# Winged four-rotor eVTOL testbed

**Who and why**
- The research team of an aircraft developer wants a small unmanned electric craft, to learn how a wing and four rotors share the load.
- The team flies it from its own paved pad, and will measure, tether, repair and alter it there.

**What it must do**
- Hover, and fly forwards at up to 20 m/s.
- In cruise, meet the air with its wing at two settings: one at 5 to 10 degrees, one at 20 to 25. One person changes between them at the pad with hand tools and no measuring.
- Hold its heading in a 5 m/s crosswind.

**Targets**
- Two craft a year.
- Payload: 0.5 kg of instruments, reachable from above.
- Supply: 44.4 V from two of the team's six-cell packs (5 Ah, 690 g, 45 x 155 x 48 mm each). Hover on 2,000 W for five minutes, with a fifth of the charge left.
- Short-burst lift: at least 1.6 times the weight.
- Take-off mass: 13 kg at most.
- Size, with propellers and at either wing setting: 1,500 x 1,200 x 800 mm high at most.
- Blades at least 150 mm above the pad.
- A level landing at 1.2 m/s leaves no lasting bend.
- Dry weather only.

**Safety**
- No rotor can start while someone works on the craft.
- A second person can cut all rotors by radio, even if the flight computer has failed.

**Fits to**
- The team's tether fitting, at one corner: 6 mm centre hole, four M3 screws on a 20 mm circle.
- An aerial below the frame, on one M4 screw.
- ISO metric screws throughout.

**Cost and making**
- Parts and outside work: 5,000 euros a craft.
- The maker is a small aircraft-prototype workshop with two fitters. Nobody there welds thin tube, and two craft a year pay for no moulds or dies.

# The design

**What the five minutes allow**

Two packs in series hold 44.4 V x 5 Ah = 222 Wh. Four fifths of that is 178 Wh, so five minutes allow about 2,130 W. Endurance will rule the mass before the 13 kg limit does.

I have two mass figures. My overall estimate for the machine is 9.0 kg; adding up pieces, leads and payload gives 11.4 kg. I size the drives on the heavier one. Hover power grows with mass to the power of 1.5, so above about 11.9 kg the five minutes are lost.

**Fixed rotors or tilting ones**

Tilting rotors would keep the body level in cruise, but they need servos, linkages and bearings in the thrust path, all to be trimmed before the wing can be studied. I fix the rotors and let the whole craft pitch 30 degrees nose-down to travel. The wing then stands at 38 or 53 degrees to the frame and meets the air at 8 or 23.

With no control surfaces, yaw must come from the rotors. Propeller drag alone is feeble: 0.7 N m a rotor in hover. I cant the front pair's thrust backwards and the rear pair's forwards by 25 degrees. Each rotor's thrust then has a fore-and-aft part at an arm of 325 mm: 31 N x sin 25 x 0.325 m = 4.3 N m. The spin directions make drag and cant yaw the same way. The cant costs 9% of the lift.

The rotors hang under the beams, so the beams stand in the slower inflow and not in the jet. The price is leg length. With 400 mm legs the lowest point of the canted discs is 200 mm above the pad.

**Rotor and motor**

Each rotor hovers at 11.4 x 9.81 / (4 x cos 25) = 31 N. With a 445 mm propeller that takes about 0.7 N m at 5,600 rpm, or 1,640 W at four shafts. At 82% through motors, controllers and leads it is 2,000 W. A 380 mm propeller would need about 2,340 W and last 4.6 minutes, so it loses.

The motor is a bought 230 rpm/V outrunner with the propeller screwed to its bell. It gives 0.0415 N m an ampere: 0.9 N m at its continuous 22 A, 1.3 N m at its 32 A peak. The peak gives about 57 N at 7,600 rpm, and 4 x 57 x cos 25 = 207 N of lift, 1.85 times the weight. A gearbox would add mass and wear for nothing. Thrust pushes the bell towards its base, where a shoulder meets the outer bearing.

**A frame that is also the landing gear**

Without a welder I use square tube, sheet and rivets. Two 1,300 mm beams butt against four legs, with a pair of 1.5 mm gussets at each corner. Two cross members join the beams through bolted plates, so a bent beam can be replaced. Steel tube of the same walls would add 3.9 kg to 2.0 kg of aluminium and break the mass limit.

The beams are the only landing spring. I estimate 260 N a leg at 1.2 m/s. The weakest section is the innermost sleeve hole, which bears the full moment over the 558 mm from the leg's axis to the cross member's. With its holes the 30 x 30 x 1.5 tube has 18,360 mm⁴ there, so the stress is 260 x 558 x 15.7 / 18,360 = 124 MPa. 6063-T6 yields at about 170. A 1 mm wall is softer and would take only about 220 N, but at about 150 MPa it leaves less in hand, so only the legs and cross members get that. Where bolts cross a tube, a sleeve takes the clamping force that would crush the thin walls.

Each motor hangs between two short angles under a shelf angle on the beam's outer face. I place the bracket so that the thrust line crosses the level of the beam's underside 1 mm inside its outer edge. The short angles run 20 mm in under the beam, so thrust presses them against it and hardly loads the rivets. Two 3 mm bent brackets form the U that carries the motor. The cant lies in two bolt holes a side, so another cant needs only another pair of angles.

**A wing that locks without measuring**

A clamped arc slot would allow any angle, but it can slip and has to be measured. I use holes. Two carbon rods, 10 x 8 mm and 108 mm apart, carry the wing. The front one turns in two tall plates. The rear one passes through one of two holes in each fan plate, 15 degrees apart about the front rod. If all 130 N of lift hung on the rear rod, each fan plate would take 65 N on a 10 mm hole, which is trivial. Pins in the wing roots stop the travel where the holes line up.

At 20 m/s and a lift coefficient of 1.8 each half lifts 65 N, centred 233 mm from its root. That is 15 N m. Even if one rod took it all, 15,100 / 58 mm³ is 260 MPa, which isn't shown to hold until the tube's maker states a higher bending strength and a proof load confirms it.

To change the setting, one person undoes an M4 bolt, draws off the left half (seen from the front), pulls the rear rod, turns the right half to its other stop and puts all back. A servo or worm would be quicker, but heavier and dearer for a change made between flights.

A moulded wing needs female moulds that two craft cannot pay for. So each half is routed foam with plywood ribs, in a 0.5 mm carbon skin cured beforehand on a solid foam form. Filled epoxy closes the trailing edge, and the shell has no spar outboard of the sockets. Lift puts about 2 MPa in the skin there; the proof load must also show that it doesn't buckle over the core's windows. Each half is glued up on the craft's own waxed rods, which set the pitch of its sockets. The tips are printed nylon.

**The bay and its dead leads**

Slotted profile makes the bay, because the team will keep moving things. The lower deck is plywood on foam strips. The packs are strapped at its tail, where they balance wing and bay, and slide until the craft hangs level. Instruments go under a strap on the upper deck. With dry weather only, I leave the bay open.

Four supply leads hang unplugged at the front. No rotor can turn until all four are in. The main switch conducts only while a separate stop receiver hears its own transmitter, so the second person's button does not depend on the flight computer. Controllers are taped to the beams' outer faces, 217 mm inboard of their motors, and their phase leads are tied to the beam before they drop to the motors.

**Building it**

Frame first: cross members, sleeves, legs, rivets. Then motor mounts and motors, lower deck with its boards, posts and rails, controllers and leads, upper deck, side plates. Both rods go through the plates before the side nuts are tightened, and so bring the four plates into line. Wing, packs and radio tests follow. Propellers go on last.

**Check against the brief**

- Wing angles: 8 and 23 degrees at 30 degrees of pitch; whether the craft cruises at that pitch is to be tested. Setting change by one person: to be tried. It takes one hex key and no measuring, but half the wing must come off.
- 20 m/s and heading in wind: to be tested. At 20 m/s the rear rotors, leaning 55 degrees forwards, meet 16 m/s along their shafts, but their 152 mm pitch advances only 14 m/s at 5,600 rpm; their thrust must be worked out first. The wing overlaps the front rotors from above and may disturb their inflow.
- Payload: met, 0.5 kg on the upper deck, open from above with about 150 mm under the front wing rod.
- Hover power and time: estimated at 2,000 W and 5.3 minutes; to be tested.
- Burst lift: 1.85 by calculation, 1.62 at 13 kg; to be tested. It needs about 43 of the 44.4 V, so it fades as the packs drain. It also draws 128 A through plugs made for 80 A, or 150 A at peak, so bursts must stay short. If the main fuse opens in the air, all four rotors stop and the craft falls. An 80 A fuse would be overloaded by 60% in a burst, so I fit one of 150 A.
- Overload protection: missed. Packs and leads lose 5.5 V at 128 A, so a dead short draws about 1,000 A and opens the fuse, but a lasting overload between 80 and 150 A passes it and can overheat the plugs. I don't release the craft for flight until plugs and splices are shown to bear 128 A for the longest burst, a guard is fitted that ends a longer overload without stopping the rotors, and the fuse is shown to open on a short before the thinner feeds to the controllers overheat. The model has no such overload guard.
- Mass: 11.4 kg by the higher estimate; to be weighed.
- Size: met. 1,364 mm over the tether bolts against 1,500, 1,052 over the discs against 1,200, 711 high at the steep setting against 800.
- Blade clearance: met, 200 mm standing against 150.
- Landing: 124 MPa against 170; to be drop-tested. A landing on one leg is not covered, and the beams yield at about 360 N a leg.
- Safety: met while the supply leads hang. Once they are plugged in it rests on the radio stop, which is to be tested before propellers are fitted. If the stop signal drops out in flight, the craft falls, so the link's range and dropout delay must be settled before free flight.
- Tether and aerial: met, each on its own plate: a 6 mm hole and four M3 clearance holes on a 20 mm circle, and one M4 clearance hole. Screws: ISO metric.
- Cost: not costed. Quotes must be added up against the 5,000 euros before release. Stock sections, flat laser-cut sheet, rivets, bought drives and the absence of moulds serve it.

design.py (build123d, millimetres) builds the pieces and their assembly, and ends with product, the parts list, where each made piece names the folder of its shop programs. Its other words: bodies: what moves as one, the first standing still; joins: how the copies of a body hold; joints: a tree, each at 0 in the pose drawn; after: joints that move first; holds_by: the pair that keeps a setting, or hand, or load; stops: copies that meet at the end of a range; cables: drawn only; order: each copy with the way it comes from, and how far; show: about six seconds of the product at work; comes_out: pulls right out; in_place: wound, tied or threaded where it sits; carries: the load of its use; yearly: how many are made in a year; spec: the ratings, loads, sizes and flows of such a product; drives: what moves each axis; tools: tool points with their payload; balances: it walks, flies, swims or balances. Part 1 of 3:

FILE: design.py
"""Winged four-rotor eVTOL testbed. The beams run along x, and the craft flies towards -y."""
import math
from functools import cache

from build123d import *


# Frame
TUBE = 30
WALL, BEAM_WALL = 1, 1.5
LEG = 400
BEAM = 1300
BEAM_Y = 275
CROSS_X = 107
SHEET, THICK_SHEET, PLATE = 1.5, 2, 3
CROSS = 2 * BEAM_Y - TUBE
LEG_X = (BEAM + TUBE) / 2
AXIS_Z = LEG - TUBE / 2
CLEAR = {3: 3.4, 4: 4.5, 5: 5.5, 6: 6.6}  # ISO 273 medium clearance holes
PITCH = {3: 0.5, 4: 0.7, 5: 0.8, 6: 1}
RIVET_D, RIVET_HOLE, RIVET_HEAD, RIVET_RIM, RIVET_CROWN, RIVET_BULB, RIVET_MANDREL = 3.2, 3.3, 6.7, 0.45, 1.3, 4.6, 2  # ISO 15977
GUSSET_L, GUSSET_H = 105, 85
RIVET_EDGE = 6
RIVET_NUT_HOLE, RIVET_NUT_HEAD, RIVET_NUT_RIM, RIVET_NUT_L, RIVET_NUT_NECK, RIVET_NUT_BULB = 6, 9, 1, 10, (4.7, 5.5), (8, 1.3)  # M4
LEG_RIVETS = [(x, -down) for x in (RIVET_EDGE, TUBE - RIVET_EDGE) for down in (10, 74)]  # from the top outer corner of the leg
BEAM_RIVETS = [(x, -down) for x in (41, 95) for down in (RIVET_EDGE, TUBE - RIVET_EDGE)]
JOINT_HALF, JOINT_NECK, JOINT_REACH = 70, 60, 92
JOINT_BEAM_BOLTS = (-60, -20, 20, 60)
JOINT_CROSS_BOLTS = (23, 50, 77)  # from the beam's axis; at the front a post stands on the middle one
SLEEVES, SLEEVE_PLAY = {4: (8, 1.5), 5: (10, 2), 6: (12, 2.5)}, 0.2  # diameter and wall for each thread
TETHER_BOLTS = [(y, z) for y in (-8.5, 8.5) for z in (185, 280)]
TETHER_EYE, TETHER_R, TETHER_HOLE, TETHER_CIRCLE = (77, 243), 18, 6, 20
AERIAL_FOOT, AERIAL_IN, AERIAL_DROP, AERIAL_W, AERIAL_LEAN = 10, 26, 95, 46, 30
AERIAL_R, AERIAL_T = 5, PLATE
AERIAL_WINDOW, AERIAL_HOLE = [(36, -36), (46, -50), (64, -50), (50, -26)], (72, -80)

# Motor mounts, measured from the outer bottom edge of the beam
MOTOR_X = 325
ANGLE, ANGLE_T = 30, 2
SHELF_L = 92
SHELF_HOLES_X, SHELF_RIVET_Z, SHELF_SPARE_Z = (-38, 0, 38), 23, 8
CHEEK_X, CHEEK_L = 16, 50
CHEEK_RIVETS_X, CHEEK_RIVET_Y = (24, 39), -16
CANT = 25
CANT_AT = (0, -6.5, -16)  # between the two bolts of a bracket
BRACKET_W, BRACKET_DROP, BRACKET_ABOVE, BRACKET_BOLT, BRACKET_SEAM = 36, 29, 6, 9, 0.4
BRACKET_OUT = CHEEK_X + ANGLE_T + PLATE
SHAFT_ROOM = 12

# Outrunner, measured from its mounting face
MOTOR_D, MOTOR_H, CAP_H, CAP_WALL = 70, 31, 7, 2
RING_Z = (7.5, 24.5)
VENTS, VENT_W, VENT_H, VENT_ROWS = 12, 14, 1.3, (2.6, 4.9)
SEAT_D, SEAT_Z, SHAFT_D, SHAFT_END = 27, 33.5, 6, 37.5
MOTOR_CIRCLE, MOTOR_TAP = 30, 6  # four M4
STATOR_D, YOKE_D, STATOR_Z, TEETH, TOOTH_W = 61, 39, (10, 22), 24, 2.4
MAGNETS, MAGNET_W, AIR_GAP = 28, 5.6, 0.4
BEARING_D, BEARING_W, BEARING_Z, BEARING_TUBE = 15, 5, (2, 19.5), 20  # 696 ZZ
CLIP_GROOVE, CLIP_D, CLIP_T = 5, 11, 0.7  # DIN 6799
GROMMET, GROMMET_PITCH = (6, 13, 5.5), 4
PROP_D, PROP_PITCH, PROP_HUB, PROP_SCREWS, PROP_PARK = 445, 152, 7, 18, -44
BLADE = [(10, 18, 5.5), (28, 21, 4.5), (60, 36, 3.4), (95, 39, 2.8), (140, 33, 2.2), (185, 24, 1.6), (212, 15, 1.2), (PROP_D / 2, 6, 0.8)]  # radius, chord, thickness
BLADE_STEEPEST = 19

# Wing. Its pieces have x out from the root, y forward from the trailing edge (negative) and z above the chord
ROOT_X = 125.5
PIVOT_Y, PIVOT_Z = -158, 635
INCIDENCE, INCIDENCE_STEP = 38, 15
SPAN, TIP_L = 524, 8
ROOT_CHORD, TIP_CHORD = 376, 190
UPPER = (0, 27, 57, 88, 115, 131, 135, 125, 103, 65, 0)  # per mille of the chord, at 0, 1, 4, 9 ... 100% of it
LOWER = (0, -15, -16, -8, 4, 17, 32, 46, 54, 43, 0)
SKIN, BOND, TRIM = 0.5, 0.25, 0.3  # two plies, the glue under them, and what is sanded off the trailing edge
RIB, INNER_RIB_X = 3, 175
RIB_GAP, CORE_END, FILLET_START = 0.2, 0.93, 0.9303  # the last two are the square root of the share of the chord
TIP_SPIGOT, TIP_WALL, TIP_HOLLOW = 6, 2.2, (0.2, 0.8)  # the hollow lies between these square roots of the share of the chord
TIP_SECTIONS = (0, 22, 44, 66)  # degrees round the tip
WEB, WINDOW_R, WINDOW_SHARE, OUTER_WINDOWS = 14, 10, (0.16, 0.72), 3  # windows that lighten the cores, between these shares of the chord
ROD_D, ROD_BORE, ROD_HOLE, ROD_LEAD_IN, PLATE_LEAD_IN = 10, 8, 10.2, 0.3, 0.5
ROD_L = 560
FRONT_ROD, REAR_ROD = (-267, 25), (-159, 29)
SOCKET_D, SOCKET_HOLE = 12, 12.2
COLLAR_D, COLLAR_L, COLLAR_SPIGOT, COLLAR_BREAK, COLLAR_POCKET, POCKET_R = 24, 12, 18, 0.5, (80, 14), 9
ROD_RING_D, ROD_RING_BORE, ROD_RING_L, ROD_RING_PLAY, RECESS_D, RECESS_L = 14, 10.1, 6, 0.2, 15, 7  # the ring lies in the left collar's recess
STOP_R, STOP_ANGLE, STOP_D, STOP_OUT, STOP_SLOT = 41, 12.5, 4, 4, 5
STOP_PIN = (FRONT_ROD[0] + STOP_R * math.cos(math.radians(STOP_ANGLE)), FRONT_ROD[1] + STOP_R * math.sin(math.radians(STOP_ANGLE)))
STOP_FLANGE, STOP_SHORT = 3, 0.6  # the slot is so many degrees short at each end, which leaves the pin 0.1 of play
ROD_PLUG_D, ROD_PLUG_SHANK, ROD_PLUG_HEAD, ROD_PLUG_L = 7.8, 20, 9.9, 22
NOSE_D, NOSE_L, ROD_NOSE_L, LOCK_PLAY = 6, 4, 4.5, 0.5  # the cone on each end of a rod
WING_BOLT_X, WING_BOLT_L, BOLT_WAY_D = 162.5, 25, 10
ANCHOR_D, ANCHOR_ABOVE, ANCHOR_HOLE = 18, 8, 18.5
WING_OFF, LOCK_OFF = 600, 420  # the left half is taken so far aside, and the rear rod drawn so far to leave both fan plates

# Side plates, in y and in height above the cross member's axis
PLATE_R, PLATE_GAP = 15, 0.1  # the fan plate seats in the tall plate's notch, which locates one from the other
TALL_BOLTS, FAN_BOLTS = (-166, -70), (-11, 107)
TALL_CROWN = (-151, 247, 47)
TALL_HOLES, TALL_HOLE_D = [(-148, 199), (-140, 150), (-135, 112)], 6

# Bay
PROFILE, SLOT, LIP, CORE_HOLE, CORNER_HOLE, CORNER_AT = 30, 8.2, 2.1, 6.8, 4.5, 11.6  # 30 series, slot 8, light
PROFILE_R, CORNER_HOLE_R = 2, 1
SLOT_ROOM = [(8.25, 5.4), (4.15, 9.5)]  # half width and depth of the room behind the lips
FRONT_POST, REAR_POST, RAIL = 150, 125, 260
POST_Y = (JOINT_CROSS_BOLTS[2] - BEAM_Y - PROFILE, -17)
RAIL_X, RAIL_FRONT, RAIL_TOP = CROSS_X - PROFILE, -256, 475
CORNER_L, CORNER_W, CORNER_T, CORNER_RIB, CORNER_BOLT = 30, 20, 4, 2, 15
UPPER_DECK_W, UPPER_DECK_Y, UPPER_DECK_SCREWS = 180, (-216, -45), (-207, -55)
FUSE_WINDOW, FUSE_WINDOW_AT = 84, (-6, -105)  # in the upper deck, over the main fuse
STRIP_T, STRIP_W, DECK_T = 5, 22, 3
DECK_Z = LEG + STRIP_T + DECK_T
DECK_HALF = CROSS_X + TUBE / 2
DECK_Y = (-182, 172, 308)  # front edge, shoulder, tail
DECK_TAIL, DECK_NOTCH = 45, (-33, 30)
DECK_SCREWS = (-130, 140)
DECK_WINDOW = 50  # lightens the deck between the packs' straps
STRIP_L, STRIP_HOLE_D, TAIL_PAD_L = 128, 10, 70
POST_GAP, SLIT_W, STRAP_SLOT = 1, 3, (26, 4)  # cuts in the lower deck
STRAP_T, BAY_STRAP_W, BAY_STRAP_Y, BAY_STRAP_X = 1.5, 38, -179, 96
STRAP_SLACK = [(BAY_STRAP_X - STRAP_T, 6, 30), (62, 68, 11), (42, 0, 8), (-38, 0, 8), (-62, 64, 11), (STRAP_T - BAY_STRAP_X, 14, 30)]  # x, height over the upper deck, radius

# Electrics
BATTERY, BATTERY_Y, BATTERY_PAD, PAD_INSET = (45, 155, 48), 230, 2, 2.5  # two packs side by side
BATTERY_STRAP_W, BATTERY_STRAPS = 20, (182, 248)
BOARD, BOARD_AT, BOARD_HOLES, BOARD_HOLE, STANDOFF, STANDOFF_FLATS = (100, 68, 2), (-27, 72), (88, 58), 3.2, 10, 5.5
TERMINAL, TERMINAL_TAP, TERMINAL_Y, LUG_D, LUG_T, LUG_REACH, LUG_BARREL = (10, 10, 9), 8, -10, 11, 1.5, 24, (8, 13)  # M5 bush and 8 AWG ring lug
TERMINAL_PINS, TERMINAL_PIN_HOLE = 4.43, 1.85  # three rows of three
TERMINAL_LAND = (14, 14)  # copper of its own pole under the plus terminal
XT60, XT60_KEY, XT60_PITCH, XT60_HOLE, FEED_SOCKETS = (8.1, 15.5, 8), 2.6, 7.2, 4.5, (80, 24)
SENSE_AT, OUTLET_AT, OUTLET_PITCH = (-27, 27), (27, 25), 3.96  # on the board: a JST XH for the pack voltage and a JST VH for the instruments
LEAD_HOLE_AT, LEAD_HOLE = (-83, 34), 8
AVIONICS_AT, AVIONICS, AVIONICS_R = (28, -15), (72, 100, DECK_T), 6
DAMPERS, DAMPER_D, DAMPER_H, DAMPER_TAP = (54, 80), 15, 15, 5
WASHER_D, WASHER_BORE, WASHER_T = 9, 4.3, 0.8  # ISO 7089 M4
FLIGHT_CONTROLLER, FC_SOCKETS = (44, 84, 14), (24, 11)
MAIN_SWITCH, MAIN_SWITCH_AT = (32, 50, 14), (BOARD_AT[0], -35)
MAIN_FUSE, MAIN_FUSE_AT = (76, 24, 20), (-4, -122)  # MIDI; its cover takes in both ring lugs
STOP_RECEIVER, STOP_RECEIVER_AT = (18, 40, 11), (-55, -44)
POWER_MODULE, POWER_MODULE_AT = (18, 30, 8), (-55, 8)
AVIONICS_BATTERY, AVIONICS_BATTERY_AT, AVIONICS_PLUG_AT = (30, 56, 14), (-104, 60), (-112, 120)
RECEIVER, RECEIVER_AT = (24, 40, 11), (95, 60)
RADIO, RADIO_AT = (26, 50, 11), (44, 86)
GNSS_D, GNSS_H, GNSS_STAND, GNSS_AT = 50, 14, 80, (86, 100)
ARMING_SWITCH, ARMING_SWITCH_Y = (22, 44, 20), 43
SWITCH_SCREWS, SWITCH_COUNTERBORE = (-10, 10), (8, 10)
LOOP_PLUG, LOOP_PLUG_AT = (5, 7, 18), (-108, 96, 296)
ESC, ESC_X = (72, 13, 28), 108
TAPE_T, TAPE_FLAP = 0.4, 108
BULLET_D, BULLET_X = 8, (182, 226)
BULLETS = [(287, 404), (279, 404), (283, 411)]  # y, z
TIE_X, TIE_W, TIE_T, TIE_HEAD = 240, 3.6, 1.2, (6.4, 6.2, 4.6)
PLUG_D, PLUG_BORE, PLUG_PIN, PLUG_L = 13, 11, 7, 34
PACK_SOCKET_L, PACK_NOSE, PACK_PLAY, PACK_SOCKET_PITCH = 30, 12, 0.3, 14
SHRINK_D, SHRINK_L, KAPTON, FLAG = 8, 20, (11, 48), (12, 24, 24)  # the last two: from and to behind a plug, and how far the flag hangs
SMALL_PLUG, SMALL_PLUG_AT = (16, 16, 8), (-24, -207)  # XT60
SIGNAL_PLUG, SIGNAL_KEY, SOCKET_DEPTH, SOCKET_PLAY = (11.3, 4.2, 5.7), 1.2, 3, 0.1  # JST GH
MAIN, FEED, PHASE, LIGHT, SIGNAL = 6.5, 4.5, 3.2, 3, 2  # over the silicone of 8, 12, 14 and 16 AWG, and of a bundle of 26 AWG
POLE_PITCH, FEED_PITCH, SPLICE_PITCH, SPLICE_L = 22, 6, 7, 16
LEAD_BAR, LEAD_BAR_Y, LEAD_BAR_ROW = (174, 28, DECK_T), -201, 7  # takes a pull on the supply leads in its front row, and holds the packs' sockets in the other
LEAD_BAR_XS, PACK_SOCKET_XS = (-54, -40, 3, 46), (-18.5, 24.5)
FEED_TIES_AT, TIE_SLOT = [(73, -14), (62, 200)], (6, 3)

UP = (Align.CENTER, Align.CENTER, Align.MIN)
DOWN = (Align.CENTER, Align.CENTER, Align.MAX)
X, Y, Z = Vector(1, 0, 0), Vector(0, 1, 0), Vector(0, 0, 1)
SIDES = (-1, 1)


def frame(origin, z_dir=Z, x_dir=None):
    return Plane(origin=origin, x_dir=x_dir, z_dir=z_dir).location


def polar(centre, radius, degrees):
    return (centre[0] + radius * math.cos(math.radians(degrees)), centre[1] + radius * math.sin(math.radians(degrees)))


def belt(*wheels):
    """The face inside a belt round circles (x, y, radius), listed anticlockwise."""
    pairs = list(zip(wheels, wheels[1:] + wheels[:1]))
    leave = [math.degrees(math.atan2(b[1] - a[1], b[0] - a[0]) - math.acos((a[2] - b[2]) / math.dist(a[:2], b[:2]))) for a, b in pairs]
    edges = []
    for (a, b), now, then in zip(pairs, leave, leave[1:] + leave[:1]):
        edges.append(Edge.make_line(polar(a, a[2], now), polar(b, b[2], now)))
        edges.append(Edge.make_three_point_arc(*(polar(b, b[2], now + (then - now) % 360 * share) for share in (0, 0.5, 1))))
    return Face(Wire(edges))


def through(point, way, d):
    """A hole through both walls of a tube, as two (point, way, diameter, depth)."""
    return [(Vector(point) - way * side * TUBE / 2, way * side, d, 2 * WALL) for side in SIDES]


def sleeved(point, way, thread):
    """A wide hole that lets a crush sleeve in, and the bolt's hole in the far wall."""
    return [(Vector(point) - way * TUBE / 2, way, SLEEVES[thread][0] + SLEEVE_PLAY, 2 * WALL), (Vector(point) + way * TUBE / 2, -way, CLEAR[thread], 2 * WALL)]


def drill(holes):
    for point, way, d, depth in holes:
        with Locations(frame(point, way)):
            Cylinder(d / 2, depth, align=UP, mode=Mode.SUBTRACT)


def square_tube(plane, length, holes, wall=WALL):
    with BuildPart() as tube:
        with BuildSketch(plane):
            Rectangle(TUBE, TUBE)
            Rectangle(TUBE - 2 * wall, TUBE - 2 * wall, mode=Mode.SUBTRACT)
        extrude(amount=length / 2, both=True)
        drill(holes)
    return tube.part


# ---------------------------------------------------------------- frame

BEAM_HOLES = [hole for s in SIDES for hole in (
    *(h for x, z in BEAM_RIVETS for h in through((s * (BEAM / 2 + TUBE - x), 0, TUBE / 2 + z), Y, RIVET_HOLE)),
    *((Vector(s * MOTOR_X + x, -TUBE / 2, z - TUBE / 2), Y, RIVET_HOLE, 2 * WALL) for x in SHELF_HOLES_X for z in (SHELF_RIVET_Z, SHELF_SPARE_Z)),
    *(h for x in JOINT_BEAM_BOLTS for h in sleeved((s * CROSS_X + x, 0, 0), -Z, 5)))]
LEG_HOLES = [h for x, z in LEG_RIVETS for h in through((x - TUBE / 2, 0, LEG / 2 + z), Y, RIVET_HOLE)]
TETHER_LEG_HOLES = LEG_HOLES + [h for y, z in TETHER_BOLTS for h in sleeved((0, y, z - LEG / 2), -X, 4)]
FOOT_BOLTS = [y + PROFILE / 2 + CORNER_BOLT for y in POST_Y]  # through the corner brackets behind the posts
CROSS_BOLTS = [JOINT_CROSS_BOLTS[0] - BEAM_Y, *FOOT_BOLTS, *(BEAM_Y - y for y in JOINT_CROSS_BOLTS[::-1])]


def cross_holes(side):
    return [*(h for y in CROSS_BOLTS for h in sleeved((0, y, 0), -Z, 5)),
            *(h for y in TALL_BOLTS + FAN_BOLTS for h in sleeved((0, y, 0), -X * side, 6)),
            *((Vector(0, y, TUBE / 2), -Z, RIVET_NUT_HOLE, 2 * WALL) for y in DECK_SCREWS),
            *((Vector(0, ARMING_SWITCH_Y + y, -TUBE / 2), Z, RIVET_NUT_HOLE, 2 * WALL) for y in SWITCH_SCREWS if side < 0)]


def make_beam():
    return square_tube(Plane.YZ, BEAM, BEAM_HOLES, BEAM_WALL)


def make_leg():
    return square_tube(Plane.XY, LEG, LEG_HOLES)


def make_tether_leg():
    return square_tube(Plane.XY, LEG, TETHER_LEG_HOLES)


def make_left_cross_member():
    return square_tube(Plane.XZ, CROSS, cross_holes(-1))


def make_right_cross_member():
    return square_tube(Plane.XZ, CROSS, cross_holes(1))


def spacer(d, wall, length):
    with BuildPart() as sleeve:
        Cylinder(d / 2, length, align=DOWN)
        Hole(d / 2 - wall)
    return sleeve.part


def make_crush_sleeve():
    return spacer(*SLEEVES[5], TUBE - WALL)


def make_beam_sleeve():
    return spacer(*SLEEVES[5], TUBE - BEAM_WALL)


def make_tether_sleeve():
    return spacer(*SLEEVES[4], TUBE - WALL)


def make_side_sleeve():
    return spacer(*SLEEVES[6], TUBE - WALL)


def make_deck_spacer():
    return spacer(*SLEEVES[4], STRIP_T - RIVET_NUT_RIM)


def make_gusset():
    with BuildPart() as gusset:
        with BuildSketch():
            Polygon((0, 0), (0, -GUSSET_H), (TUBE, -GUSSET_H), (GUSSET_L, -TUBE), (GUSSET_L, 0), align=None)
        extrude(amount=SHEET)
        with Locations(*LEG_RIVETS, *BEAM_RIVETS):
            Hole(RIVET_HOLE / 2)
    return gusset.part


def make_joint_plate():
    half = [(JOINT_HALF, -TUBE / 2), (JOINT_HALF, TUBE / 2), (TUBE / 2, JOINT_NECK), (TUBE / 2, JOINT_REACH)]
    with BuildPart() as plate:
        with BuildSketch() as outline:
            Polygon(*half, *((-x, y) for x, y in half[::-1]), align=None)
            fillet(outline.vertices(), SHEET)
        extrude(amount=SHEET)
        with Locations(*((x, 0) for x in JOINT_BEAM_BOLTS), *((0, y) for y in JOINT_CROSS_BOLTS)):
            Hole(CLEAR[5] / 2)
    return plate.part


def make_tether_plate():
    edge = TUBE / 2 - TETHER_BOLTS[-1][0]
    low, high, *_ = TETHER_BOLTS
    with BuildPart() as plate:
        extrude(belt((*low, edge), (-low[0], low[1], edge), (*TETHER_EYE, TETHER_R), (-high[0], high[1], edge), (*high, edge)), THICK_SHEET, dir=Z)
        with Locations(*TETHER_BOLTS):
            Hole(CLEAR[4] / 2)
        with Locations(TETHER_EYE):
            Hole(TETHER_HOLE / 2)
            with PolarLocations(TETHER_CIRCLE / 2, 4):
                Hole(CLEAR[3] / 2)
    return plate.part


def bent_section(flat, upright, t):
    """An L with its outer corner at the origin, legs along +x and +y, and an inside radius of one thickness."""
    with BuildSketch() as section:
        Polygon((0, 0), (flat, 0), (flat, t), (t, t), (t, upright), (0, upright), align=None)
        fillet(section.vertices().sort_by_distance((0, 0, 0))[0], 2 * t)
        fillet(section.vertices().sort_by_distance((t, t, 0))[0], t)
    return section.sketch


AERIAL_BOLTS = [AERIAL_W / 2 + s * (JOINT_CROSS_BOLTS[2] - JOINT_CROSS_BOLTS[1]) / 2 for s in SIDES]
AERIAL_SHIFT = (AERIAL_DROP - 2 * AERIAL_T) * math.tan(math.radians(AERIAL_LEAN))
AERIAL_BLADE = [(0, -2 * AERIAL_T), (AERIAL_SHIFT, -AERIAL_DROP), (AERIAL_SHIFT + AERIAL_W, -AERIAL_DROP), (AERIAL_W, -2 * AERIAL_T)]


def make_aerial_bracket():
    """The foot lies under z = 0 and reaches to -x; the blade hangs at x = 0 and leans to +y."""
    with BuildPart() as bracket:
        extrude(Plane((0, 0, 0), -X, -Y) * bent_section(AERIAL_IN + AERIAL_FOOT, 2 * AERIAL_T + 1, AERIAL_T), AERIAL_W, dir=Y)
        split(bisect_by=Plane.XY.offset(-2 * AERIAL_T))
        with BuildSketch(Plane.YZ) as blade:
            Polygon(*AERIAL_BLADE, align=None)
            fillet(blade.vertices().group_by(Axis.Y)[0], AERIAL_R)
            Polygon(*AERIAL_WINDOW, align=None, mode=Mode.SUBTRACT)
            with Locations(AERIAL_HOLE):
                Circle(CLEAR[4] / 2, mode=Mode.SUBTRACT)
        extrude(amount=-AERIAL_T)
        with Locations(*((-AERIAL_IN, y) for y in AERIAL_BOLTS)):
            Hole(CLEAR[5] / 2, AERIAL_T)
    return bracket.part


# ---------------------------------------------------------------- motor mounts

CANTED = Pos(CANT_AT) * Rot(180 - CANT, 0, 0)  # z along the motor's shaft
SHELF_HOLES = [*((Vector(x, 0, z), -Y, RIVET_HOLE, 2 * ANGLE_T) for x in SHELF_HOLES_X for z in (SHELF_RIVET_Z, SHELF_SPARE_Z)),
               *((Vector(s * x, CHEEK_RIVET_Y, 0), Z, RIVET_HOLE, 2 * ANGLE_T) for s in SIDES for x in CHEEK_RIVETS_X)]


def cheek_holes(side):
    return [*((Vector(side * x, CHEEK_RIVET_Y, 0), -Z, RIVET_HOLE, 2 * ANGLE_T) for x in CHEEK_RIVETS_X),
            *(((CANTED * Pos(side * CHEEK_X, s * BRACKET_BOLT, 0)).position, X * side, CLEAR[5], 2 * ANGLE_T) for s in SIDES)]


def angle_section(a, b):
    """Equal angle with its heel at the origin; a and b are the signs of its legs."""
    return [(a * x, b * y) for x, y in [(0, 0), (ANGLE, 0), (ANGLE, ANGLE_T), (ANGLE_T, ANGLE_T), (ANGLE_T, ANGLE), (0, ANGLE)]][::a * b]


def make_shelf_angle():
    with BuildPart() as shelf:
        with BuildSketch(Plane.YZ):
            Polygon(*angle_section(-1, 1), align=None)
        extrude(amount=SHELF_L / 2, both=True)
        drill(SHELF_HOLES)
    return shelf.part


def make_right_cheek():
    with BuildPart() as cheek:
        with BuildSketch(Plane.XZ.offset(ANGLE)):
            with Locations((CHEEK_X, 0)):
                Polygon(*angle_section(1, -1), align=None)
        extrude(amount=CHEEK_L, dir=Y)
        drill(cheek_holes(1))
    return cheek.part


def make_left_cheek():
    with BuildPart() as cheek:
        add(mirror(make_right_cheek(), Plane.YZ, mode=Mode.PRIVATE))
    return cheek.part


MOTOR_SCREWS = [polar((0, 0), MOTOR_CIRCLE / 2, 45 + 90 * k) for k in range(4)]
BRACKET_HOLES = [*((Vector(x, y, 0), -Z, CLEAR[4], 2 * PLATE) for x, y in MOTOR_SCREWS if x > 0),
                 *((Vector(BRACKET_OUT, s * BRACKET_BOLT, -BRACKET_DROP), -X, CLEAR[5], 2 * PLATE) for s in SIDES)]


def make_motor_bracket():
    """One half of the U; the motor sits on z = 0."""
    with BuildPart() as bracket:
        extrude(Plane((BRACKET_OUT, 0, 0), -X, -Y) * bent_section(BRACKET_OUT - BRACKET_SEAM, BRACKET_DROP + BRACKET_ABOVE, PLATE), BRACKET_W / 2, both=True)
        Hole(SHAFT_ROOM / 2, PLATE)
        drill(BRACKET_HOLES)
    return bracket.part


# ---------------------------------------------------------------- outrunner and propeller

def ring(outer, inner, z0, z1, mode=Mode.ADD):
    extrude(Face(Wire.make_circle(outer / 2), [Wire.make_circle(inner / 2)]).moved(Pos(0, 0, z0)), z1 - z0, dir=Z, mode=mode)


def vents(heights):
    with Locations(*((0, 0, z) for z in heights)):
        with PolarLocations(MOTOR_D / 2 - CAP_WALL / 2, VENTS, 180 / VENTS):
            Box(2 * CAP_WALL, VENT_W, VENT_H, mode=Mode.SUBTRACT)


def make_motor_base():
    with BuildPart() as base:
        Cylinder(MOTOR_D / 2, CAP_H, align=UP)
        chamfer(base.edges().sort_by(Axis.Z)[0], 0.8)
        ring(MOTOR_D - 2 * CAP_WALL, YOKE_D, 1.5, CAP_H, Mode.SUBTRACT)
        vents(VENT_ROWS)
        Cylinder(BEARING_TUBE / 2, RING_Z[1], align=UP)
        Hole(BEARING_D / 2 - 1)
        with Locations((0, 0, BEARING_Z[0] + BEARING_W)):
            Cylinder(BEARING_D / 2, CAP_H, align=DOWN, mode=Mode.SUBTRACT)
        with Locations((0, 0, BEARING_Z[1])):
            Cylinder(BEARING_D / 2, BEARING_W, align=UP, mode=Mode.SUBTRACT)
        with Locations(*MOTOR_SCREWS):
            Cylinder(2, MOTOR_TAP, align=UP, mode=Mode.SUBTRACT)
    return base.part


def make_motor_grommet():
    with BuildPart() as grommet:
        with Locations((MOTOR_D / 2 + GROMMET[0] / 2 - 1, 0, CAP_H / 2)):
            Box(*GROMMET)
        fillet(grommet.edges().filter_by(Axis.X), 2)
        Cylinder(MOTOR_D / 2, CAP_H, align=UP, mode=Mode.SUBTRACT)
    return grommet.part


def make_motor_stator():
    with BuildPart() as stator:
        with BuildSketch(Plane.XY.offset(STATOR_Z[0])):
            Circle(STATOR_D / 2)
            Circle(STATOR_D / 2 - 1.5, mode=Mode.SUBTRACT)
            with PolarLocations(STATOR_D / 2, TEETH, 180 / TEETH):
                Rectangle(4, 1.5, mode=Mode.SUBTRACT)
            Circle(YOKE_D / 2)
            with PolarLocations((STATOR_D + YOKE_D) / 4 - 0.75, TEETH):
                Rectangle((STATOR_D - YOKE_D) / 2, TOOTH_W)
            Circle(BEARING_TUBE / 2, mode=Mode.SUBTRACT)
        extrude(amount=STATOR_Z[1] - STATOR_Z[0])
    return stator.part


def make_motor_winding():
    inner, outer = YOKE_D / 2 + 0.5, STATOR_D / 2 - 2.2
    spread = math.tan(math.pi / TEETH) * 0.93
    with BuildPart() as winding:
        with BuildSketch(Plane.XY.offset(RING_Z[0])):
            with PolarLocations(0, TEETH):
                Polygon((inner, -inner * spread), (outer, -outer * spread), (outer, outer * spread), (inner, inner * spread), align=None)
        extrude(amount=RING_Z[1] - RING_Z[0])
        ring(2 * inner + 4, 2 * inner + 1, RING_Z[0], RING_Z[0] + 1.5)  # links between the coils
        with Locations((0, 0, sum(STATOR_Z) / 2)):
            with PolarLocations((inner + outer) / 2, TEETH):
                Box(outer - inner + 0.2, TOOTH_W, STATOR_Z[1] - STATOR_Z[0], mode=Mode.SUBTRACT)
    return winding.part


def make_motor_magnet_ring():
    face = STATOR_D / 2 + AIR_GAP
    with BuildPart() as magnets:
        ring(MOTOR_D, MOTOR_D - 2 * CAP_WALL, *RING_Z)
        with Locations((0, 0, sum(STATOR_Z) / 2)):
            with PolarLocations(face, MAGNETS):
                Box(MOTOR_D / 2 - CAP_WALL / 2 - face, MAGNET_W, STATOR_Z[1] - STATOR_Z[0], align=(Align.MIN, Align.CENTER, Align.CENTER))
    return magnets.part


def make_motor_bell():
    with BuildPart() as bell:
        with Locations((0, 0, RING_Z[1])):
            Cylinder(MOTOR_D / 2, MOTOR_H - RING_Z[1], align=UP)
        chamfer(bell.edges().sort_by(Axis.Z)[-1], 0.6)
        ring(MOTOR_D - 2 * CAP_WALL, SEAT_D, RING_Z[1], MOTOR_H - 1.2, Mode.SUBTRACT)
        ring(SEAT_D + 1, SHAFT_D + 2.6, RING_Z[1], RING_Z[1] + 1, Mode.SUBTRACT)  # only the shoulder meets the bearing
        vents([MOTOR_H + 0.6 - z for z in VENT_ROWS])
        with BuildSketch(Plane.XY.offset(MOTOR_H)):
            with PolarLocations((MOTOR_D + SEAT_D) / 4 - 1, 6):
                RectangleRounded(12, 15, 3)  # air windows
        extrude(amount=-2, mode=Mode.SUBTRACT)
        with Locations((0, 0, MOTOR_H)):
            Cylinder(SEAT_D / 2, SEAT_Z - MOTOR_H, align=UP)
        Hole(SHAFT_D / 2, 2 * SHAFT_END)
        with Locations(*((0, s * PROP_SCREWS / 2, SEAT_Z) for s in SIDES)):
            Cylinder(1.5, 7, align=DOWN, mode=Mode.SUBTRACT)
    return bell.part


def make_motor_shaft():
    with BuildPart() as shaft:
        with Locations((0, 0, 0.2)):
            Cylinder(SHAFT_D / 2, SHAFT_END - 0.2, align=UP)
        chamfer(shaft.edges().filter_by(GeomType.CIRCLE), 0.3)
        ring(SHAFT_D + 1, CLIP_GROOVE, BEARING_Z[0] - CLIP_T - 0.05, BEARING_Z[0], Mode.SUBTRACT)
    return shaft.part


def make_motor_clip():
    with BuildPart() as clip:
        ring(CLIP_D, CLIP_GROOVE, BEARING_Z[0] - CLIP_T, BEARING_Z[0])
        Box(CLIP_D, 0.82 * CLIP_GROOVE, CLIP_D, align=(Align.MIN, Align.CENTER, Align.CENTER), mode=Mode.SUBTRACT)
    return clip.part


def make_bearing_outer_ring():
    with BuildPart() as outer:
        ring(BEARING_D, BEARING_D - 2.6, 0, BEARING_W)
        ring(BEARING_D - 2, SHAFT_D + 3, 0.3, BEARING_W - 0.3)  # balls and cage between their shields
    return outer.part


def make_bearing_inner_ring():
    with BuildPart() as inner:
        ring(SHAFT_D + 2.9, SHAFT_D, 0, BEARING_W)
    return inner.part


def make_clockwise_propeller():
    """Seen from the end of the shaft; it blows along +z, away from the motor."""
    with BuildPart() as propeller:
        for r, chord, thick in BLADE:
            twist = min(math.degrees(math.atan2(PROP_PITCH, 2 * math.pi * r)), BLADE_STEEPEST) * (r > SEAT_D / 2)
            with BuildSketch(Plane.YZ.offset(r)):
                with Locations((0, PROP_HUB / 2)):
                    Ellipse(chord / 2, thick / 2, rotation=twist)
        blade = loft()
        add(blade.rotate(Axis.Z, 180))
        Cylinder(SEAT_D / 2, PROP_HUB, align=UP)
        Hole(SHAFT_D / 2 + 0.05, 2 * PROP_HUB)
        with Locations(*((0, s * PROP_SCREWS / 2) for s in SIDES)):
            Hole(1.6, 2 * PROP_HUB)
    return propeller.part


def make_anticlockwise_propeller():
    with BuildPart() as propeller:
        add(mirror(make_clockwise_propeller(), Plane.XZ, mode=Mode.PRIVATE))
    return propeller.part


def make_propeller_plate():
    with BuildPart() as plate:
        Cylinder(SEAT_D / 2, THICK_SHEET, align=UP)
        with Locations(*((0, s * PROP_SCREWS / 2) for s in SIDES)):
            Hole(CLEAR[3] / 2)
    return plate.part


# ---------------------------------------------------------------- wing

TAPER = (TIP_CHORD - ROOT_CHORD) / SPAN
STATIONS = [k / (len(UPPER) - 1) for k in range(1 - len(LOWER), len(UPPER))]
# At a chord of 1. Its parameter u is the square root of the share of the chord: 1 over the top, 0 at the nose, -1 underneath.
AEROFOIL = Edge.make_spline([(0, u * u - 1, v / 1000) for u, v in zip(STATIONS, LOWER[:0:-1] + UPPER)], [(0, -2, 0.64), (0, 2, -0.84)], parameters=STATIONS, scale=False).geom_adaptor()


def wing_normal(u):
    return (X + Vector(AEROFOIL.Value(u)) * TAPER).cross(Vector(AEROFOIL.DN(u, 1))).normalized()


def wing_point(u, x, out=0.0):
    """A point of the section at x, so far outside the core's surface."""
    normal = wing_normal(u)
    flat = Vector(0, normal.Y, normal.Z)
    return X * x + Vector(AEROFOIL.Value(u)) * (ROOT_CHORD + TAPER * x) + flat * (out / flat.dot(flat))


def wing_curve(x, out, start, end, shape=lambda point, u: point):
    us = [start + (end - start) * k / 40 for k in range(41)]
    return Edge.make_spline([shape(wing_point(u, x, out), u) for u in us], parameters=[k / 40 for k in range(41)])


def wing_section(x, out, end=1.0, **more):
    upper, lower = (wing_curve(x, out, 0, side * end, **more) for side in (1, -1))
    return Face(Wire([upper, Edge.make_line(upper @ 1, lower @ 1), lower]))


def wing_strip(x, out, start, end):
    """What lies of a section between two places along the chord."""
    upper, lower = (wing_curve(x, out, side * start, side * end) for side in (1, -1))
    return Face(Wire([upper, lower, *(Edge.make_line(upper @ u, lower @ u) for u in (0, 1))]))


def mirrored(part):
    with BuildPart() as other:
        add(mirror(part, Plane.YZ, mode=Mode.PRIVATE))
    return other.part


def cloth(x):
    """The skin's section: from the trailing edge over the top, round the nose and back underneath."""
    inner, outer = ([wing_curve(x, out, 0, side) for side in SIDES] for out in (BOND, BOND + SKIN))
    return Face(Wire([*inner, *outer, *(Edge.make_line(a @ 1, b @ 1) for a, b in zip(inner, outer))]))


ANCHOR_TOP = FRONT_ROD[1] + ANCHOR_ABOVE
BOLT_WAY = (Vector(WING_BOLT_X, FRONT_ROD[0], ANCHOR_TOP + BOLT_WAY_D), -Z, BOLT_WAY_D, BOLT_WAY_D)  # the wing bolt's head lies open in it


@cache
def make_right_skin():
    with BuildPart() as skin:
        loft([cloth(x) for x in (0, SPAN)], ruled=True)
        split(bisect_by=Plane.XZ.offset(TRIM))
        drill([BOLT_WAY])
    return skin.part


def make_left_skin():
    return mirrored(make_right_skin())


@cache
def make_right_trailing_edge():
    """Filled epoxy behind cores and ribs: it bonds the two edges of the skin and closes the shell"""
    with BuildPart() as bond:
        loft([wing_strip(x, BOND, FILLET_START, 1) for x in (0, SPAN)], ruled=True)
        split(bisect_by=Plane.XZ.offset(TRIM))
    return bond.part


def make_left_trailing_edge():
    return mirrored(make_right_trailing_edge())


INNER_CORE, OUTER_CORE = (RIB, INNER_RIB_X), (INNER_RIB_X + RIB, SPAN - TIP_SPIGOT)
SOCKET_HOLES = [(Vector(x, *rod), X * way, SOCKET_HOLE, INNER_RIB_X / 2) for rod in (FRONT_ROD, REAR_ROD) for x, way in zip(INNER_CORE, (1, -1))]


def chordwise(x, share):
    return (share - 1) * (ROOT_CHORD + TAPER * x)


def inner_windows():
    x0, x1, side = RIB + COLLAR_POCKET[1] + WEB, INNER_RIB_X - WEB, SOCKET_HOLE / 2 + WEB * 2 / 3
    between = [(x0, FRONT_ROD[0] + side), (x1, FRONT_ROD[0] + side), (x1, REAR_ROD[0] - side), (x0, REAR_ROD[0] - side)]
    behind = [(x0, REAR_ROD[0] + side), (x1, REAR_ROD[0] + side), *((x, chordwise(x, WINDOW_SHARE[1])) for x in (x1, x0))]
    return [between, behind]


def outer_windows():
    pitch = (OUTER_CORE[1] - OUTER_CORE[0] - WEB) / OUTER_WINDOWS
    bays = [(OUTER_CORE[0] + WEB + k * pitch, OUTER_CORE[0] + (k + 1) * pitch) for k in range(OUTER_WINDOWS)]
    return [[(x, chordwise(x, share)) for share, ends in zip(WINDOW_SHARE, (bay, bay[::-1])) for x in ends] for bay in bays]


def rounded(corners, radius):
    with BuildSketch() as outline:
        Polygon(*corners, align=None)
        fillet(outline.vertices(), radius)
    return outline.sketch


def collar_pocket():
    with BuildSketch() as pocket:
        with Locations((RIB, (FRONT_ROD[0] + STOP_PIN[0]) / 2)):
            RectangleRounded(2 * COLLAR_POCKET[1], COLLAR_POCKET[0], POCKET_R)
    return pocket.sketch


def anchor_pocket():
    with BuildSketch() as pocket:
        with Locations((WING_BOLT_X, FRONT_ROD[0])):
            Circle(ANCHOR_HOLE / 2)
    return pocket.sketch


@cache
def make_right_inner_core():
    with BuildPart() as core:
        loft([wing_section(x, 0, CORE_END) for x in INNER_CORE], ruled=True)
        with BuildSketch():
            add([collar_pocket(), anchor_pocket(), *(rounded(window, WINDOW_R) for window in inner_windows())])
        extrude(amount=ROOT_CHORD / 4, both=True, mode=Mode.SUBTRACT)
        drill(SOCKET_HOLES)
    return core.part


@cache
def make_right_outer_core():
    with BuildPart() as core:
        loft([wing_section(x, 0, CORE_END) for x in OUTER_CORE], ruled=True)
        with BuildSketch():
            add([rounded(window, WINDOW_R) for window in outer_windows()])
        extrude(amount=ROOT_CHORD / 4, both=True, mode=Mode.SUBTRACT)
    return core.part


def make_left_inner_core():
    return mirrored(make_right_inner_core())


def make_left_outer_core():
    return mirrored(make_right_outer_core())


def wing_rib(x, holes):
    """Cut square to the section at its outboard face, and drawn flat."""
    with BuildPart() as rib:
        extrude(Plane.YZ.offset(x).to_local_coords(wing_section(x, BOND - RIB_GAP, CORE_END)), RIB, dir=Z)
        for place, d in holes:
            with Locations(place):
                Hole(d / 2, 2 * RIB)
    return rib.part


def make_root_rib():
    return wing_rib(RIB, [(FRONT_ROD, COLLAR_SPIGOT + RIB_GAP), (REAR_ROD, SOCKET_HOLE), (STOP_PIN, SOCKET_HOLE)])


def make_inner_rib():
    return wing_rib(INNER_RIB_X + RIB, [(FRONT_ROD, SOCKET_HOLE), (REAR_ROD, SOCKET_HOLE)])


def tip_section(degrees):
    """The tip's sections draw in towards the camber line, and round the corners of the planform."""
    keep, cut = math.cos(math.radians(degrees)), TIP_L * (1 - math.cos(math.radians(degrees)))

    def shape(point, u):
        middle = (wing_point(u, SPAN) + wing_point(-u, SPAN)) / 2
        near = math.sqrt((cut + u * u * (TIP_CHORD - 2 * cut)) / TIP_CHORD)
        moved = (wing_point(near, SPAN) + wing_point(-near, SPAN)) / 2
        return moved + (point - middle) * keep + X * TIP_L * math.sin(math.radians(degrees))
    return wing_section(SPAN, BOND + SKIN, shape=shape)


@cache
def make_right_tip():
    with BuildPart() as tip:
        loft([tip_section(degrees) for degrees in TIP_SECTIONS])
        extrude(wing_section(SPAN, -2 * RIB_GAP, CORE_END), TIP_SPIGOT, dir=-X)
        extrude(wing_strip(SPAN, -TIP_WALL, *TIP_HOLLOW).moved(Pos(-TIP_SPIGOT, 0, 0)), TIP_SPIGOT + TIP_L / 3, dir=X, mode=Mode.SUBTRACT)
    return tip.part


def make_left_tip():
    return mirrored(make_right_tip())


def round_tube(outer, inner, length):
    with BuildPart() as tube:
        Cylinder(outer / 2, length, align=UP)
        Hole(inner / 2, 2 * length)
        chamfer(tube.edges().filter_by(GeomType.CIRCLE), ROD_LEAD_IN)
    return tube.part


SOCKET_END = INNER_RIB_X + RIB
ROD_END = ROD_L / 2 - ROOT_X
SOCKET_PLUG_L = SOCKET_END - ROD_END - ROD_NOSE_L - LOCK_PLAY


def bolt_hole(z):
    """Across a rod or socket that lies along z, for the wing bolt."""
    return Vector(0, SOCKET_D / 2, z), -Y, CLEAR[4], SOCKET_D


def make_cross_rod():
    return round_tube(ROD_D, ROD_BORE, ROD_L)


def make_front_socket():
    with BuildPart() as socket:
        add(round_tube(SOCKET_D, ROD_HOLE, SOCKET_END - RECESS_L))
        drill([bolt_hole(WING_BOLT_X - RECESS_L)])
    return socket.part


def make_rear_socket():
    return round_tube(SOCKET_D, ROD_HOLE, SOCKET_END)


def make_socket_plug():
    """It closes the rear socket, so that the rear rod is shut in between the two halves."""
    with BuildPart() as plug:
        Cylinder(ROD_D / 2, SOCKET_PLUG_L, align=DOWN)
    return plug.part


def make_root_collar():
    """Its spigot lies in the root rib, and the front socket is glued into its bore."""
    with BuildPart() as collar:
        Cylinder(COLLAR_SPIGOT / 2, RIB, align=UP)
        with Locations((0, 0, RIB)):
            Cylinder(COLLAR_D / 2, COLLAR_L, align=UP)
        chamfer(collar.edges().filter_by(GeomType.CIRCLE).group_by(SortBy.RADIUS)[-1], COLLAR_BREAK)
        Hole(SOCKET_HOLE / 2, 2 * COLLAR_D)
        Hole(RECESS_D / 2, RECESS_L)
        chamfer(collar.edges().group_by(Axis.Z)[-1].sort_by(SortBy.RADIUS)[0], COLLAR_BREAK)
    return collar.part


def make_rod_ring():
    """Glued on the front rod outside the left tall plate, it keeps the rod and the right half in while the left half is off."""
    with BuildPart() as collar:
        Cylinder(ROD_RING_D / 2, ROD_RING_L, align=DOWN)
        chamfer(collar.edges().sort_by(Axis.Z)[-1], COLLAR_BREAK)
        Hole(ROD_RING_BORE / 2, 2 * ROD_RING_L)
    return collar.part


ANCHOR_BORE = (Vector(ANCHOR_D / 2, 0, -ANCHOR_ABOVE), -X, SOCKET_HOLE, ANCHOR_D)


def make_rod_anchor():
    """It stands in the core with the front socket through it; the wing bolt bears on its top and screws into its foot."""
    with BuildPart() as anchor:
        Cylinder(ANCHOR_D / 2, WING_BOLT_L, align=DOWN)
        chamfer(anchor.edges().sort_by(Axis.Z)[-1], COLLAR_BREAK)
        Hole(2, 2 * WING_BOLT_L)
        Hole(CLEAR[4] / 2, ANCHOR_ABOVE)
        drill([ANCHOR_BORE])
    return anchor.part


def make_stop_pin():
    """Its nose runs in the tall plate's slot; spigot and flange spread a hand's force into the root rib"""
    with BuildPart() as pin:
        Cylinder(STOP_D / 2, STOP_OUT, align=DOWN)
        chamfer(pin.edges().sort_by(Axis.Z)[0], COLLAR_BREAK)
        Cylinder(SOCKET_D / 2, RIB, align=UP)
        with Locations((0, 0, RIB)):
            Cylinder(COLLAR_D / 2, STOP_FLANGE, align=UP)
    return pin.part


def rod_end(length, holes=()):
    """A shank that is glued into a rod, and a head so long that ends in a cone."""
    with BuildPart() as end:
        with BuildSketch(Plane.XZ):
            Polygon((0, -ROD_PLUG_SHANK), (ROD_PLUG_D / 2, -ROD_PLUG_SHANK), (ROD_PLUG_D / 2, 0), (ROD_PLUG_HEAD / 2, 0),
                    (ROD_PLUG_HEAD / 2, length - NOSE_L), (NOSE_D / 2, length), (0, length), align=None)
        revolve(axis=Axis.Z)
        chamfer(end.edges().filter_by(GeomType.CIRCLE).sort_by(Axis.Z)[0], COLLAR_BREAK)
        drill(holes)
    return end.part


ROD_PLUG_HOLE = bolt_hole(WING_BOLT_X - ROD_END)


def make_rod_plug():
    """On each end of the front rod; the wing bolt passes through its head, so that nothing bears on the carbon."""
    return rod_end(ROD_PLUG_L, [ROD_PLUG_HOLE])


def make_rod_nose():
    """On each end of the rear rod; it leads the rod into the fan plates and sockets."""
    return rod_end(ROD_NOSE_L)


PIVOT = (PIVOT_Y, PIVOT_Z - AXIS_Z)
ROD_PITCH = math.dist(FRONT_ROD, REAR_ROD)
ROD_ANGLE = math.degrees(math.atan2(REAR_ROD[1] - FRONT_ROD[1], REAR_ROD[0] - FRONT_ROD[0])) - INCIDENCE
LOCK_HOLES = [polar(PIVOT, ROD_PITCH, ROD_ANGLE - step) for step in (0, INCIDENCE_STEP)]


def fan_outline(radius):
    return belt(*((y, 0, radius) for y in FAN_BOLTS), *((*hole, radius) for hole in LOCK_HOLES))


def rod_holes(places):
    """Reamed, with a lead-in on both faces."""
    for z, way in ((PLATE, Z), (0, -Z)):
        with Locations(*(frame((*place, z), way) for place in places)):
            CounterSinkHole(ROD_HOLE / 2, ROD_HOLE / 2 + PLATE_LEAD_IN, PLATE, 90)


def make_fan_plate():
    with BuildPart() as plate:
        extrude(fan_outline(PLATE_R), PLATE, dir=Z)
        with Locations(*((y, 0) for y in FAN_BOLTS)):
            Hole(CLEAR[6] / 2)
        rod_holes(LOCK_HOLES)
    return plate.part

def make_tall_plate():
    with BuildPart() as plate:
        with BuildSketch():
            add(belt(*((y, 0, PLATE_R) for y in TALL_BOLTS), TALL_CROWN))
            add(fan_outline(PLATE_R + PLATE_GAP), mode=Mode.SUBTRACT)
            SlotArc(Edge.make_three_point_arc(*(polar(PIVOT, STOP_R, STOP_ANGLE - INCIDENCE - turn) for turn in (STOP_SHORT, INCIDENCE_STEP / 2, INCIDENCE_STEP - STOP_SHORT))), STOP_SLOT, mode=Mode.SUBTRACT)
        extrude(amount=PLATE)
        with Locations(*((y, 0) for y in TALL_BOLTS)):
            Hole(CLEAR[6] / 2)
        with Locations(*TALL_HOLES):
            Hole(TALL_HOLE_D / 2)
        rod_holes([PIVOT])
    return plate.part


# ---------------------------------------------------------------- bay

def profile_section():
    half = PROFILE / 2
    side = [(SLOT / 2, half + 1), (SLOT / 2, half - LIP), (SLOT_ROOM[0][0], half - LIP), *((x, half - depth) for x, depth in SLOT_ROOM)]
    with BuildSketch() as section:
        RectangleRounded(PROFILE, PROFILE, PROFILE_R)
        with PolarLocations(0, 4):
            Polygon(*((-x, y) for x, y in side), *side[::-1], align=None, mode=Mode.SUBTRACT)
        Circle(CORE_HOLE / 2, mode=Mode.SUBTRACT)
        with GridLocations(2 * CORNER_AT, 2 * CORNER_AT, 2, 2):
            RectangleRounded(CORNER_HOLE, CORNER_HOLE, CORNER_HOLE_R, mode=Mode.SUBTRACT)
    return section.sketch


def slotted_profile(length):
    with BuildPart() as profile:
        extrude(profile_section(), length)
    return profile.part


def make_front_post():
    return slotted_profile(FRONT_POST)


def make_rear_post():
    return slotted_profile(REAR_POST)


def make_rail():
    return slotted_profile(RAIL)


def make_corner_bracket():
    """Its legs lie along +x and +z."""
    with BuildPart() as bracket:
        with BuildSketch(Plane.XZ):
            Polygon((0, 0), (CORNER_L, 0), (CORNER_L, CORNER_T), (CORNER_T, CORNER_L), (0, CORNER_L), align=None)
        extrude(amount=CORNER_W / 2, both=True)
        with Locations((CORNER_T, 0, CORNER_T)):
            Box(CORNER_L, CORNER_W - 2 * CORNER_RIB, CORNER_L, align=(Align.MIN, Align.CENTER, Align.MIN), mode=Mode.SUBTRACT)
        drill([(X * CORNER_BOLT, Z, CLEAR[6], CORNER_T), (Z * CORNER_BOLT, X, CLEAR[6], CORNER_T)])
    return bracket.part


def make_upper_deck():
    with BuildPart() as deck:
        with BuildSketch():
            with Locations((0, sum(UPPER_DECK_Y) / 2)):
                RectangleRounded(UPPER_DECK_W, UPPER_DECK_Y[1] - UPPER_DECK_Y[0], SHEET)
            with Locations(FUSE_WINDOW_AT):
                RectangleRounded(FUSE_WINDOW, FUSE_WINDOW, WINDOW_R, mode=Mode.SUBTRACT)
        extrude(amount=SHEET)
        with Locations(*((s * RAIL_X, y) for s in SIDES for y in UPPER_DECK_SCREWS)):
            Hole(CLEAR[6] / 2)
    return deck.part


def corners(centre, size):
    return [(centre[0] + a * size[0] / 2, centre[1] + b * size[1] / 2) for a in SIDES for b in SIDES]


def tie_slots(places, bundle):
    """A slot on each side of a bundle so wide."""
    with Locations(*((x + s * (bundle + TIE_T) / 2, y) for x, y in places for s in SIDES)):
        SlotOverall(*TIE_SLOT, rotation=90, mode=Mode.SUBTRACT)


def make_lead_bar():
    with BuildPart() as bar:
        with BuildSketch():
            RectangleRounded(*LEAD_BAR[:2], SHEET)
            tie_slots([(x, -LEAD_BAR_ROW) for x in LEAD_BAR_XS], MAIN)
            tie_slots([(x, LEAD_BAR_ROW) for x in PACK_SOCKET_XS], PACK_SOCKET_PITCH + PLUG_D)
        extrude(amount=LEAD_BAR[2])
        with GridLocations(2 * RAIL_X, 1, 2, 1):
            Hole(CLEAR[6] / 2)
    return bar.part


def make_lower_deck():
    front, shoulder, tail = DECK_Y
    inner, slit_end = CROSS_X - PROFILE / 2 - POST_GAP, BAY_STRAP_Y + BAY_STRAP_W / 2 + POST_GAP
    slit = [BAY_STRAP_X - STRAP_T / 2 + s * SLIT_W / 2 for s in SIDES]
    half = [(slit[0], front), (slit[0], slit_end), (slit[1], slit_end), (slit[1], front), (DECK_HALF, front),
            (DECK_HALF, DECK_NOTCH[0]), (inner, DECK_NOTCH[0]), (inner, DECK_NOTCH[1]), (DECK_HALF, DECK_NOTCH[1]),
            (DECK_HALF, shoulder), (inner, shoulder), (DECK_TAIL, tail)]
    with BuildPart() as deck:
        with BuildSketch():
            Polygon(*half, *((-x, y) for x, y in half[::-1]), align=None)
            with Locations(*((s * (BATTERY[0] + STRAP_T / 2), y) for s in SIDES for y in BATTERY_STRAPS)):
                SlotOverall(*STRAP_SLOT, rotation=90, mode=Mode.SUBTRACT)
            tie_slots([(s * x, y) for s in SIDES for x, y in FEED_TIES_AT], FEED_PITCH + FEED)
        extrude(amount=DECK_T)
        with Locations(*((s * CROSS_X, y) for s in SIDES for y in DECK_SCREWS), *corners(AVIONICS_AT, DAMPERS)):
            Hole(CLEAR[4] / 2)
        with Locations(*corners(BOARD_AT, BOARD_HOLES)):
            Hole(CLEAR[3] / 2)
        with Locations(LEAD_HOLE_AT):
            Hole(LEAD_HOLE / 2)
        with Locations((0, sum(BATTERY_STRAPS) / 2)):
            Hole(DECK_WINDOW / 2)
    return deck.part


STRIP_HOLE = DECK_SCREWS[1] - DECK_Y[1] + STRIP_L / 2  # from the strip's middle


def make_deck_strip():
    with BuildPart() as strip:
        Box(STRIP_W, STRIP_L, STRIP_T, align=UP)
        with Locations((0, STRIP_HOLE)):
            Hole(STRIP_HOLE_D / 2, 2 * STRIP_T)
    return strip.part


def make_tail_pad():
    with BuildPart() as pad:
        Box(TAIL_PAD_L, STRIP_W, STRIP_T, align=UP)
    return pad.part


def make_battery_pad():
    with BuildPart() as pad:
        Box(2 * BATTERY[0] - 2 * PAD_INSET, BATTERY[1] - 2 * PAD_INSET, BATTERY_PAD, align=UP)
    return pad.part


def make_avionics_plate():
    with BuildPart() as plate:
        with BuildSketch():
            RectangleRounded(*AVIONICS[:2], AVIONICS_R)
        extrude(amount=AVIONICS[2])
        with GridLocations(*DAMPERS, 2, 2):
            Hole(CLEAR[4] / 2)
    return plate.part


def band(plane, points, thickness, width):
    """A closed strap whose inner face runs round (x, y, radius)."""
    with BuildSketch() as room:
        Polygon(*(p[:2] for p in points), align=None)
        for x, y, radius in points:
            if radius:
                fillet(room.vertices().sort_by_distance((x, y, 0))[0], radius)
    with BuildPart() as strap:
        with BuildSketch(plane):
            add(room.sketch)
            offset(amount=thickness)
            add(room.sketch, mode=Mode.SUBTRACT)
        extrude(amount=width / 2, both=True)
    return strap.part


def make_bay_strap():
    x, low, deck = BAY_STRAP_X - STRAP_T, LEG + STRIP_T, RAIL_TOP + SHEET
    return band(Plane.XZ, [(-x, low, 0), (x, low, 0), *((across, deck + up, radius) for across, up, radius in STRAP_SLACK)], STRAP_T, BAY_STRAP_W)


def make_battery_strap():
    x, low, top = BATTERY[0], -DECK_T, BATTERY_PAD + BATTERY[2]
    return band(Plane.XZ, [(-x, low, 0), (x, low, 0), (x, top, 3), (-x, top, 3)], STRAP_T, BATTERY_STRAP_W)


# ---------------------------------------------------------------- electrics

def case(size, radius=2.0):
    with BuildPart() as box:
        Box(*size, align=UP)
        fillet(box.edges().filter_by(Axis.Z), radius)
        chamfer(box.edges().group_by(Axis.Z)[-1], radius / 3)
    return box.part


def make_battery():
    with BuildPart() as pack:
        Box(*BATTERY, align=UP)
        fillet(pack.edges().filter_by(Axis.Y), 3)
    return pack.part


POLES = [s * POLE_PITCH / 2 for s in SIDES]  # minus first


def make_distribution_board():
    with BuildPart() as board:
        Box(*BOARD, align=UP)
        with GridLocations(*BOARD_HOLES, 2, 2):
            Hole(BOARD_HOLE / 2)
        with GridLocations(*FEED_SOCKETS, 2, 2):
            with GridLocations(1, XT60_PITCH, 1, 2):
                Hole(XT60_HOLE / 2)
        with Locations(*((x, TERMINAL_Y) for x in POLES)):
            with GridLocations(TERMINAL_PINS, TERMINAL_PINS, 3, 3):
                Hole(TERMINAL_PIN_HOLE / 2)
    return board.part


def make_board_terminal():
    with BuildPart() as terminal:
        Box(*TERMINAL, align=UP)
        with Locations((0, 0, TERMINAL[2])):
            Hole(2.5, TERMINAL_TAP)
        with GridLocations(TERMINAL_PINS, TERMINAL_PINS, 3, 3):
            Box(1.1, 1.1, BOARD[2] + 1, align=DOWN)
    return terminal.part


def make_ring_lug():
    """Its barrel points to -y."""
    with BuildPart() as lug:
        extrude(belt((0, 0, LUG_D / 2), (0, LUG_BARREL[1] - LUG_REACH, LUG_BARREL[0] / 2)), LUG_T, dir=Z)
        with Locations(frame((0, -LUG_REACH, LUG_BARREL[0] / 2), Y)):
            Cylinder(LUG_BARREL[0] / 2, LUG_BARREL[1], align=UP)
        Hole(CLEAR[5] / 2, 2 * LUG_T)
    return lug.part


def xt60_section(inset):
    """The bevelled end, at -y, is minus."""
    with BuildSketch() as section:
        Rectangle(XT60[0] - 2 * inset, XT60[1] - 2 * inset)
        chamfer(section.vertices().group_by(Axis.Y)[0], XT60_KEY - inset / 2)
    return section.sketch


def make_feed_socket():
    with BuildPart() as socket:
        extrude(xt60_section(0), XT60[2])
        extrude(xt60_section(1), 2 * XT60[2] - 1)
        with GridLocations(1, XT60_PITCH, 1, 2):
            Cylinder(XT60_HOLE / 2 - SOCKET_PLAY, BOARD[2] + 1, align=DOWN)
    return socket.part


def make_feed_plug():
    with BuildPart() as plug:
        extrude(xt60_section(0), 2 * XT60[2])
        extrude(xt60_section(1 - SOCKET_PLAY), XT60[2], mode=Mode.SUBTRACT)
    return plug.part


def keyed_section(play):
    with BuildSketch() as section:
        Rectangle(SIGNAL_PLUG[0] + 2 * play, SIGNAL_PLUG[1] + 2 * play)
        chamfer(section.vertices().group_by(Axis.Y)[0], SIGNAL_KEY)
    return section.sketch


def make_signal_plug():
    with BuildPart() as plug:
        extrude(keyed_section(0), SIGNAL_PLUG[2])
    return plug.part


def make_flight_controller():
    socket = keyed_section(SOCKET_PLAY)
    with BuildPart() as unit:
        add(case(FLIGHT_CONTROLLER, 4))
        with BuildSketch(Plane.XY.offset(FLIGHT_CONTROLLER[2])):
            with GridLocations(*FC_SOCKETS, 2, 5):
                add(socket)
        extrude(amount=-SOCKET_DEPTH, mode=Mode.SUBTRACT)
    return unit.part


def make_main_switch():
    with BuildPart() as unit:
        add(case(MAIN_SWITCH))
        with Locations((0, 0, MAIN_SWITCH[2])):
            with GridLocations(4, 1, 6, 1):
                Box(2, MAIN_SWITCH[1], 3, align=DOWN, mode=Mode.SUBTRACT)  # cooling ribs
    return unit.part
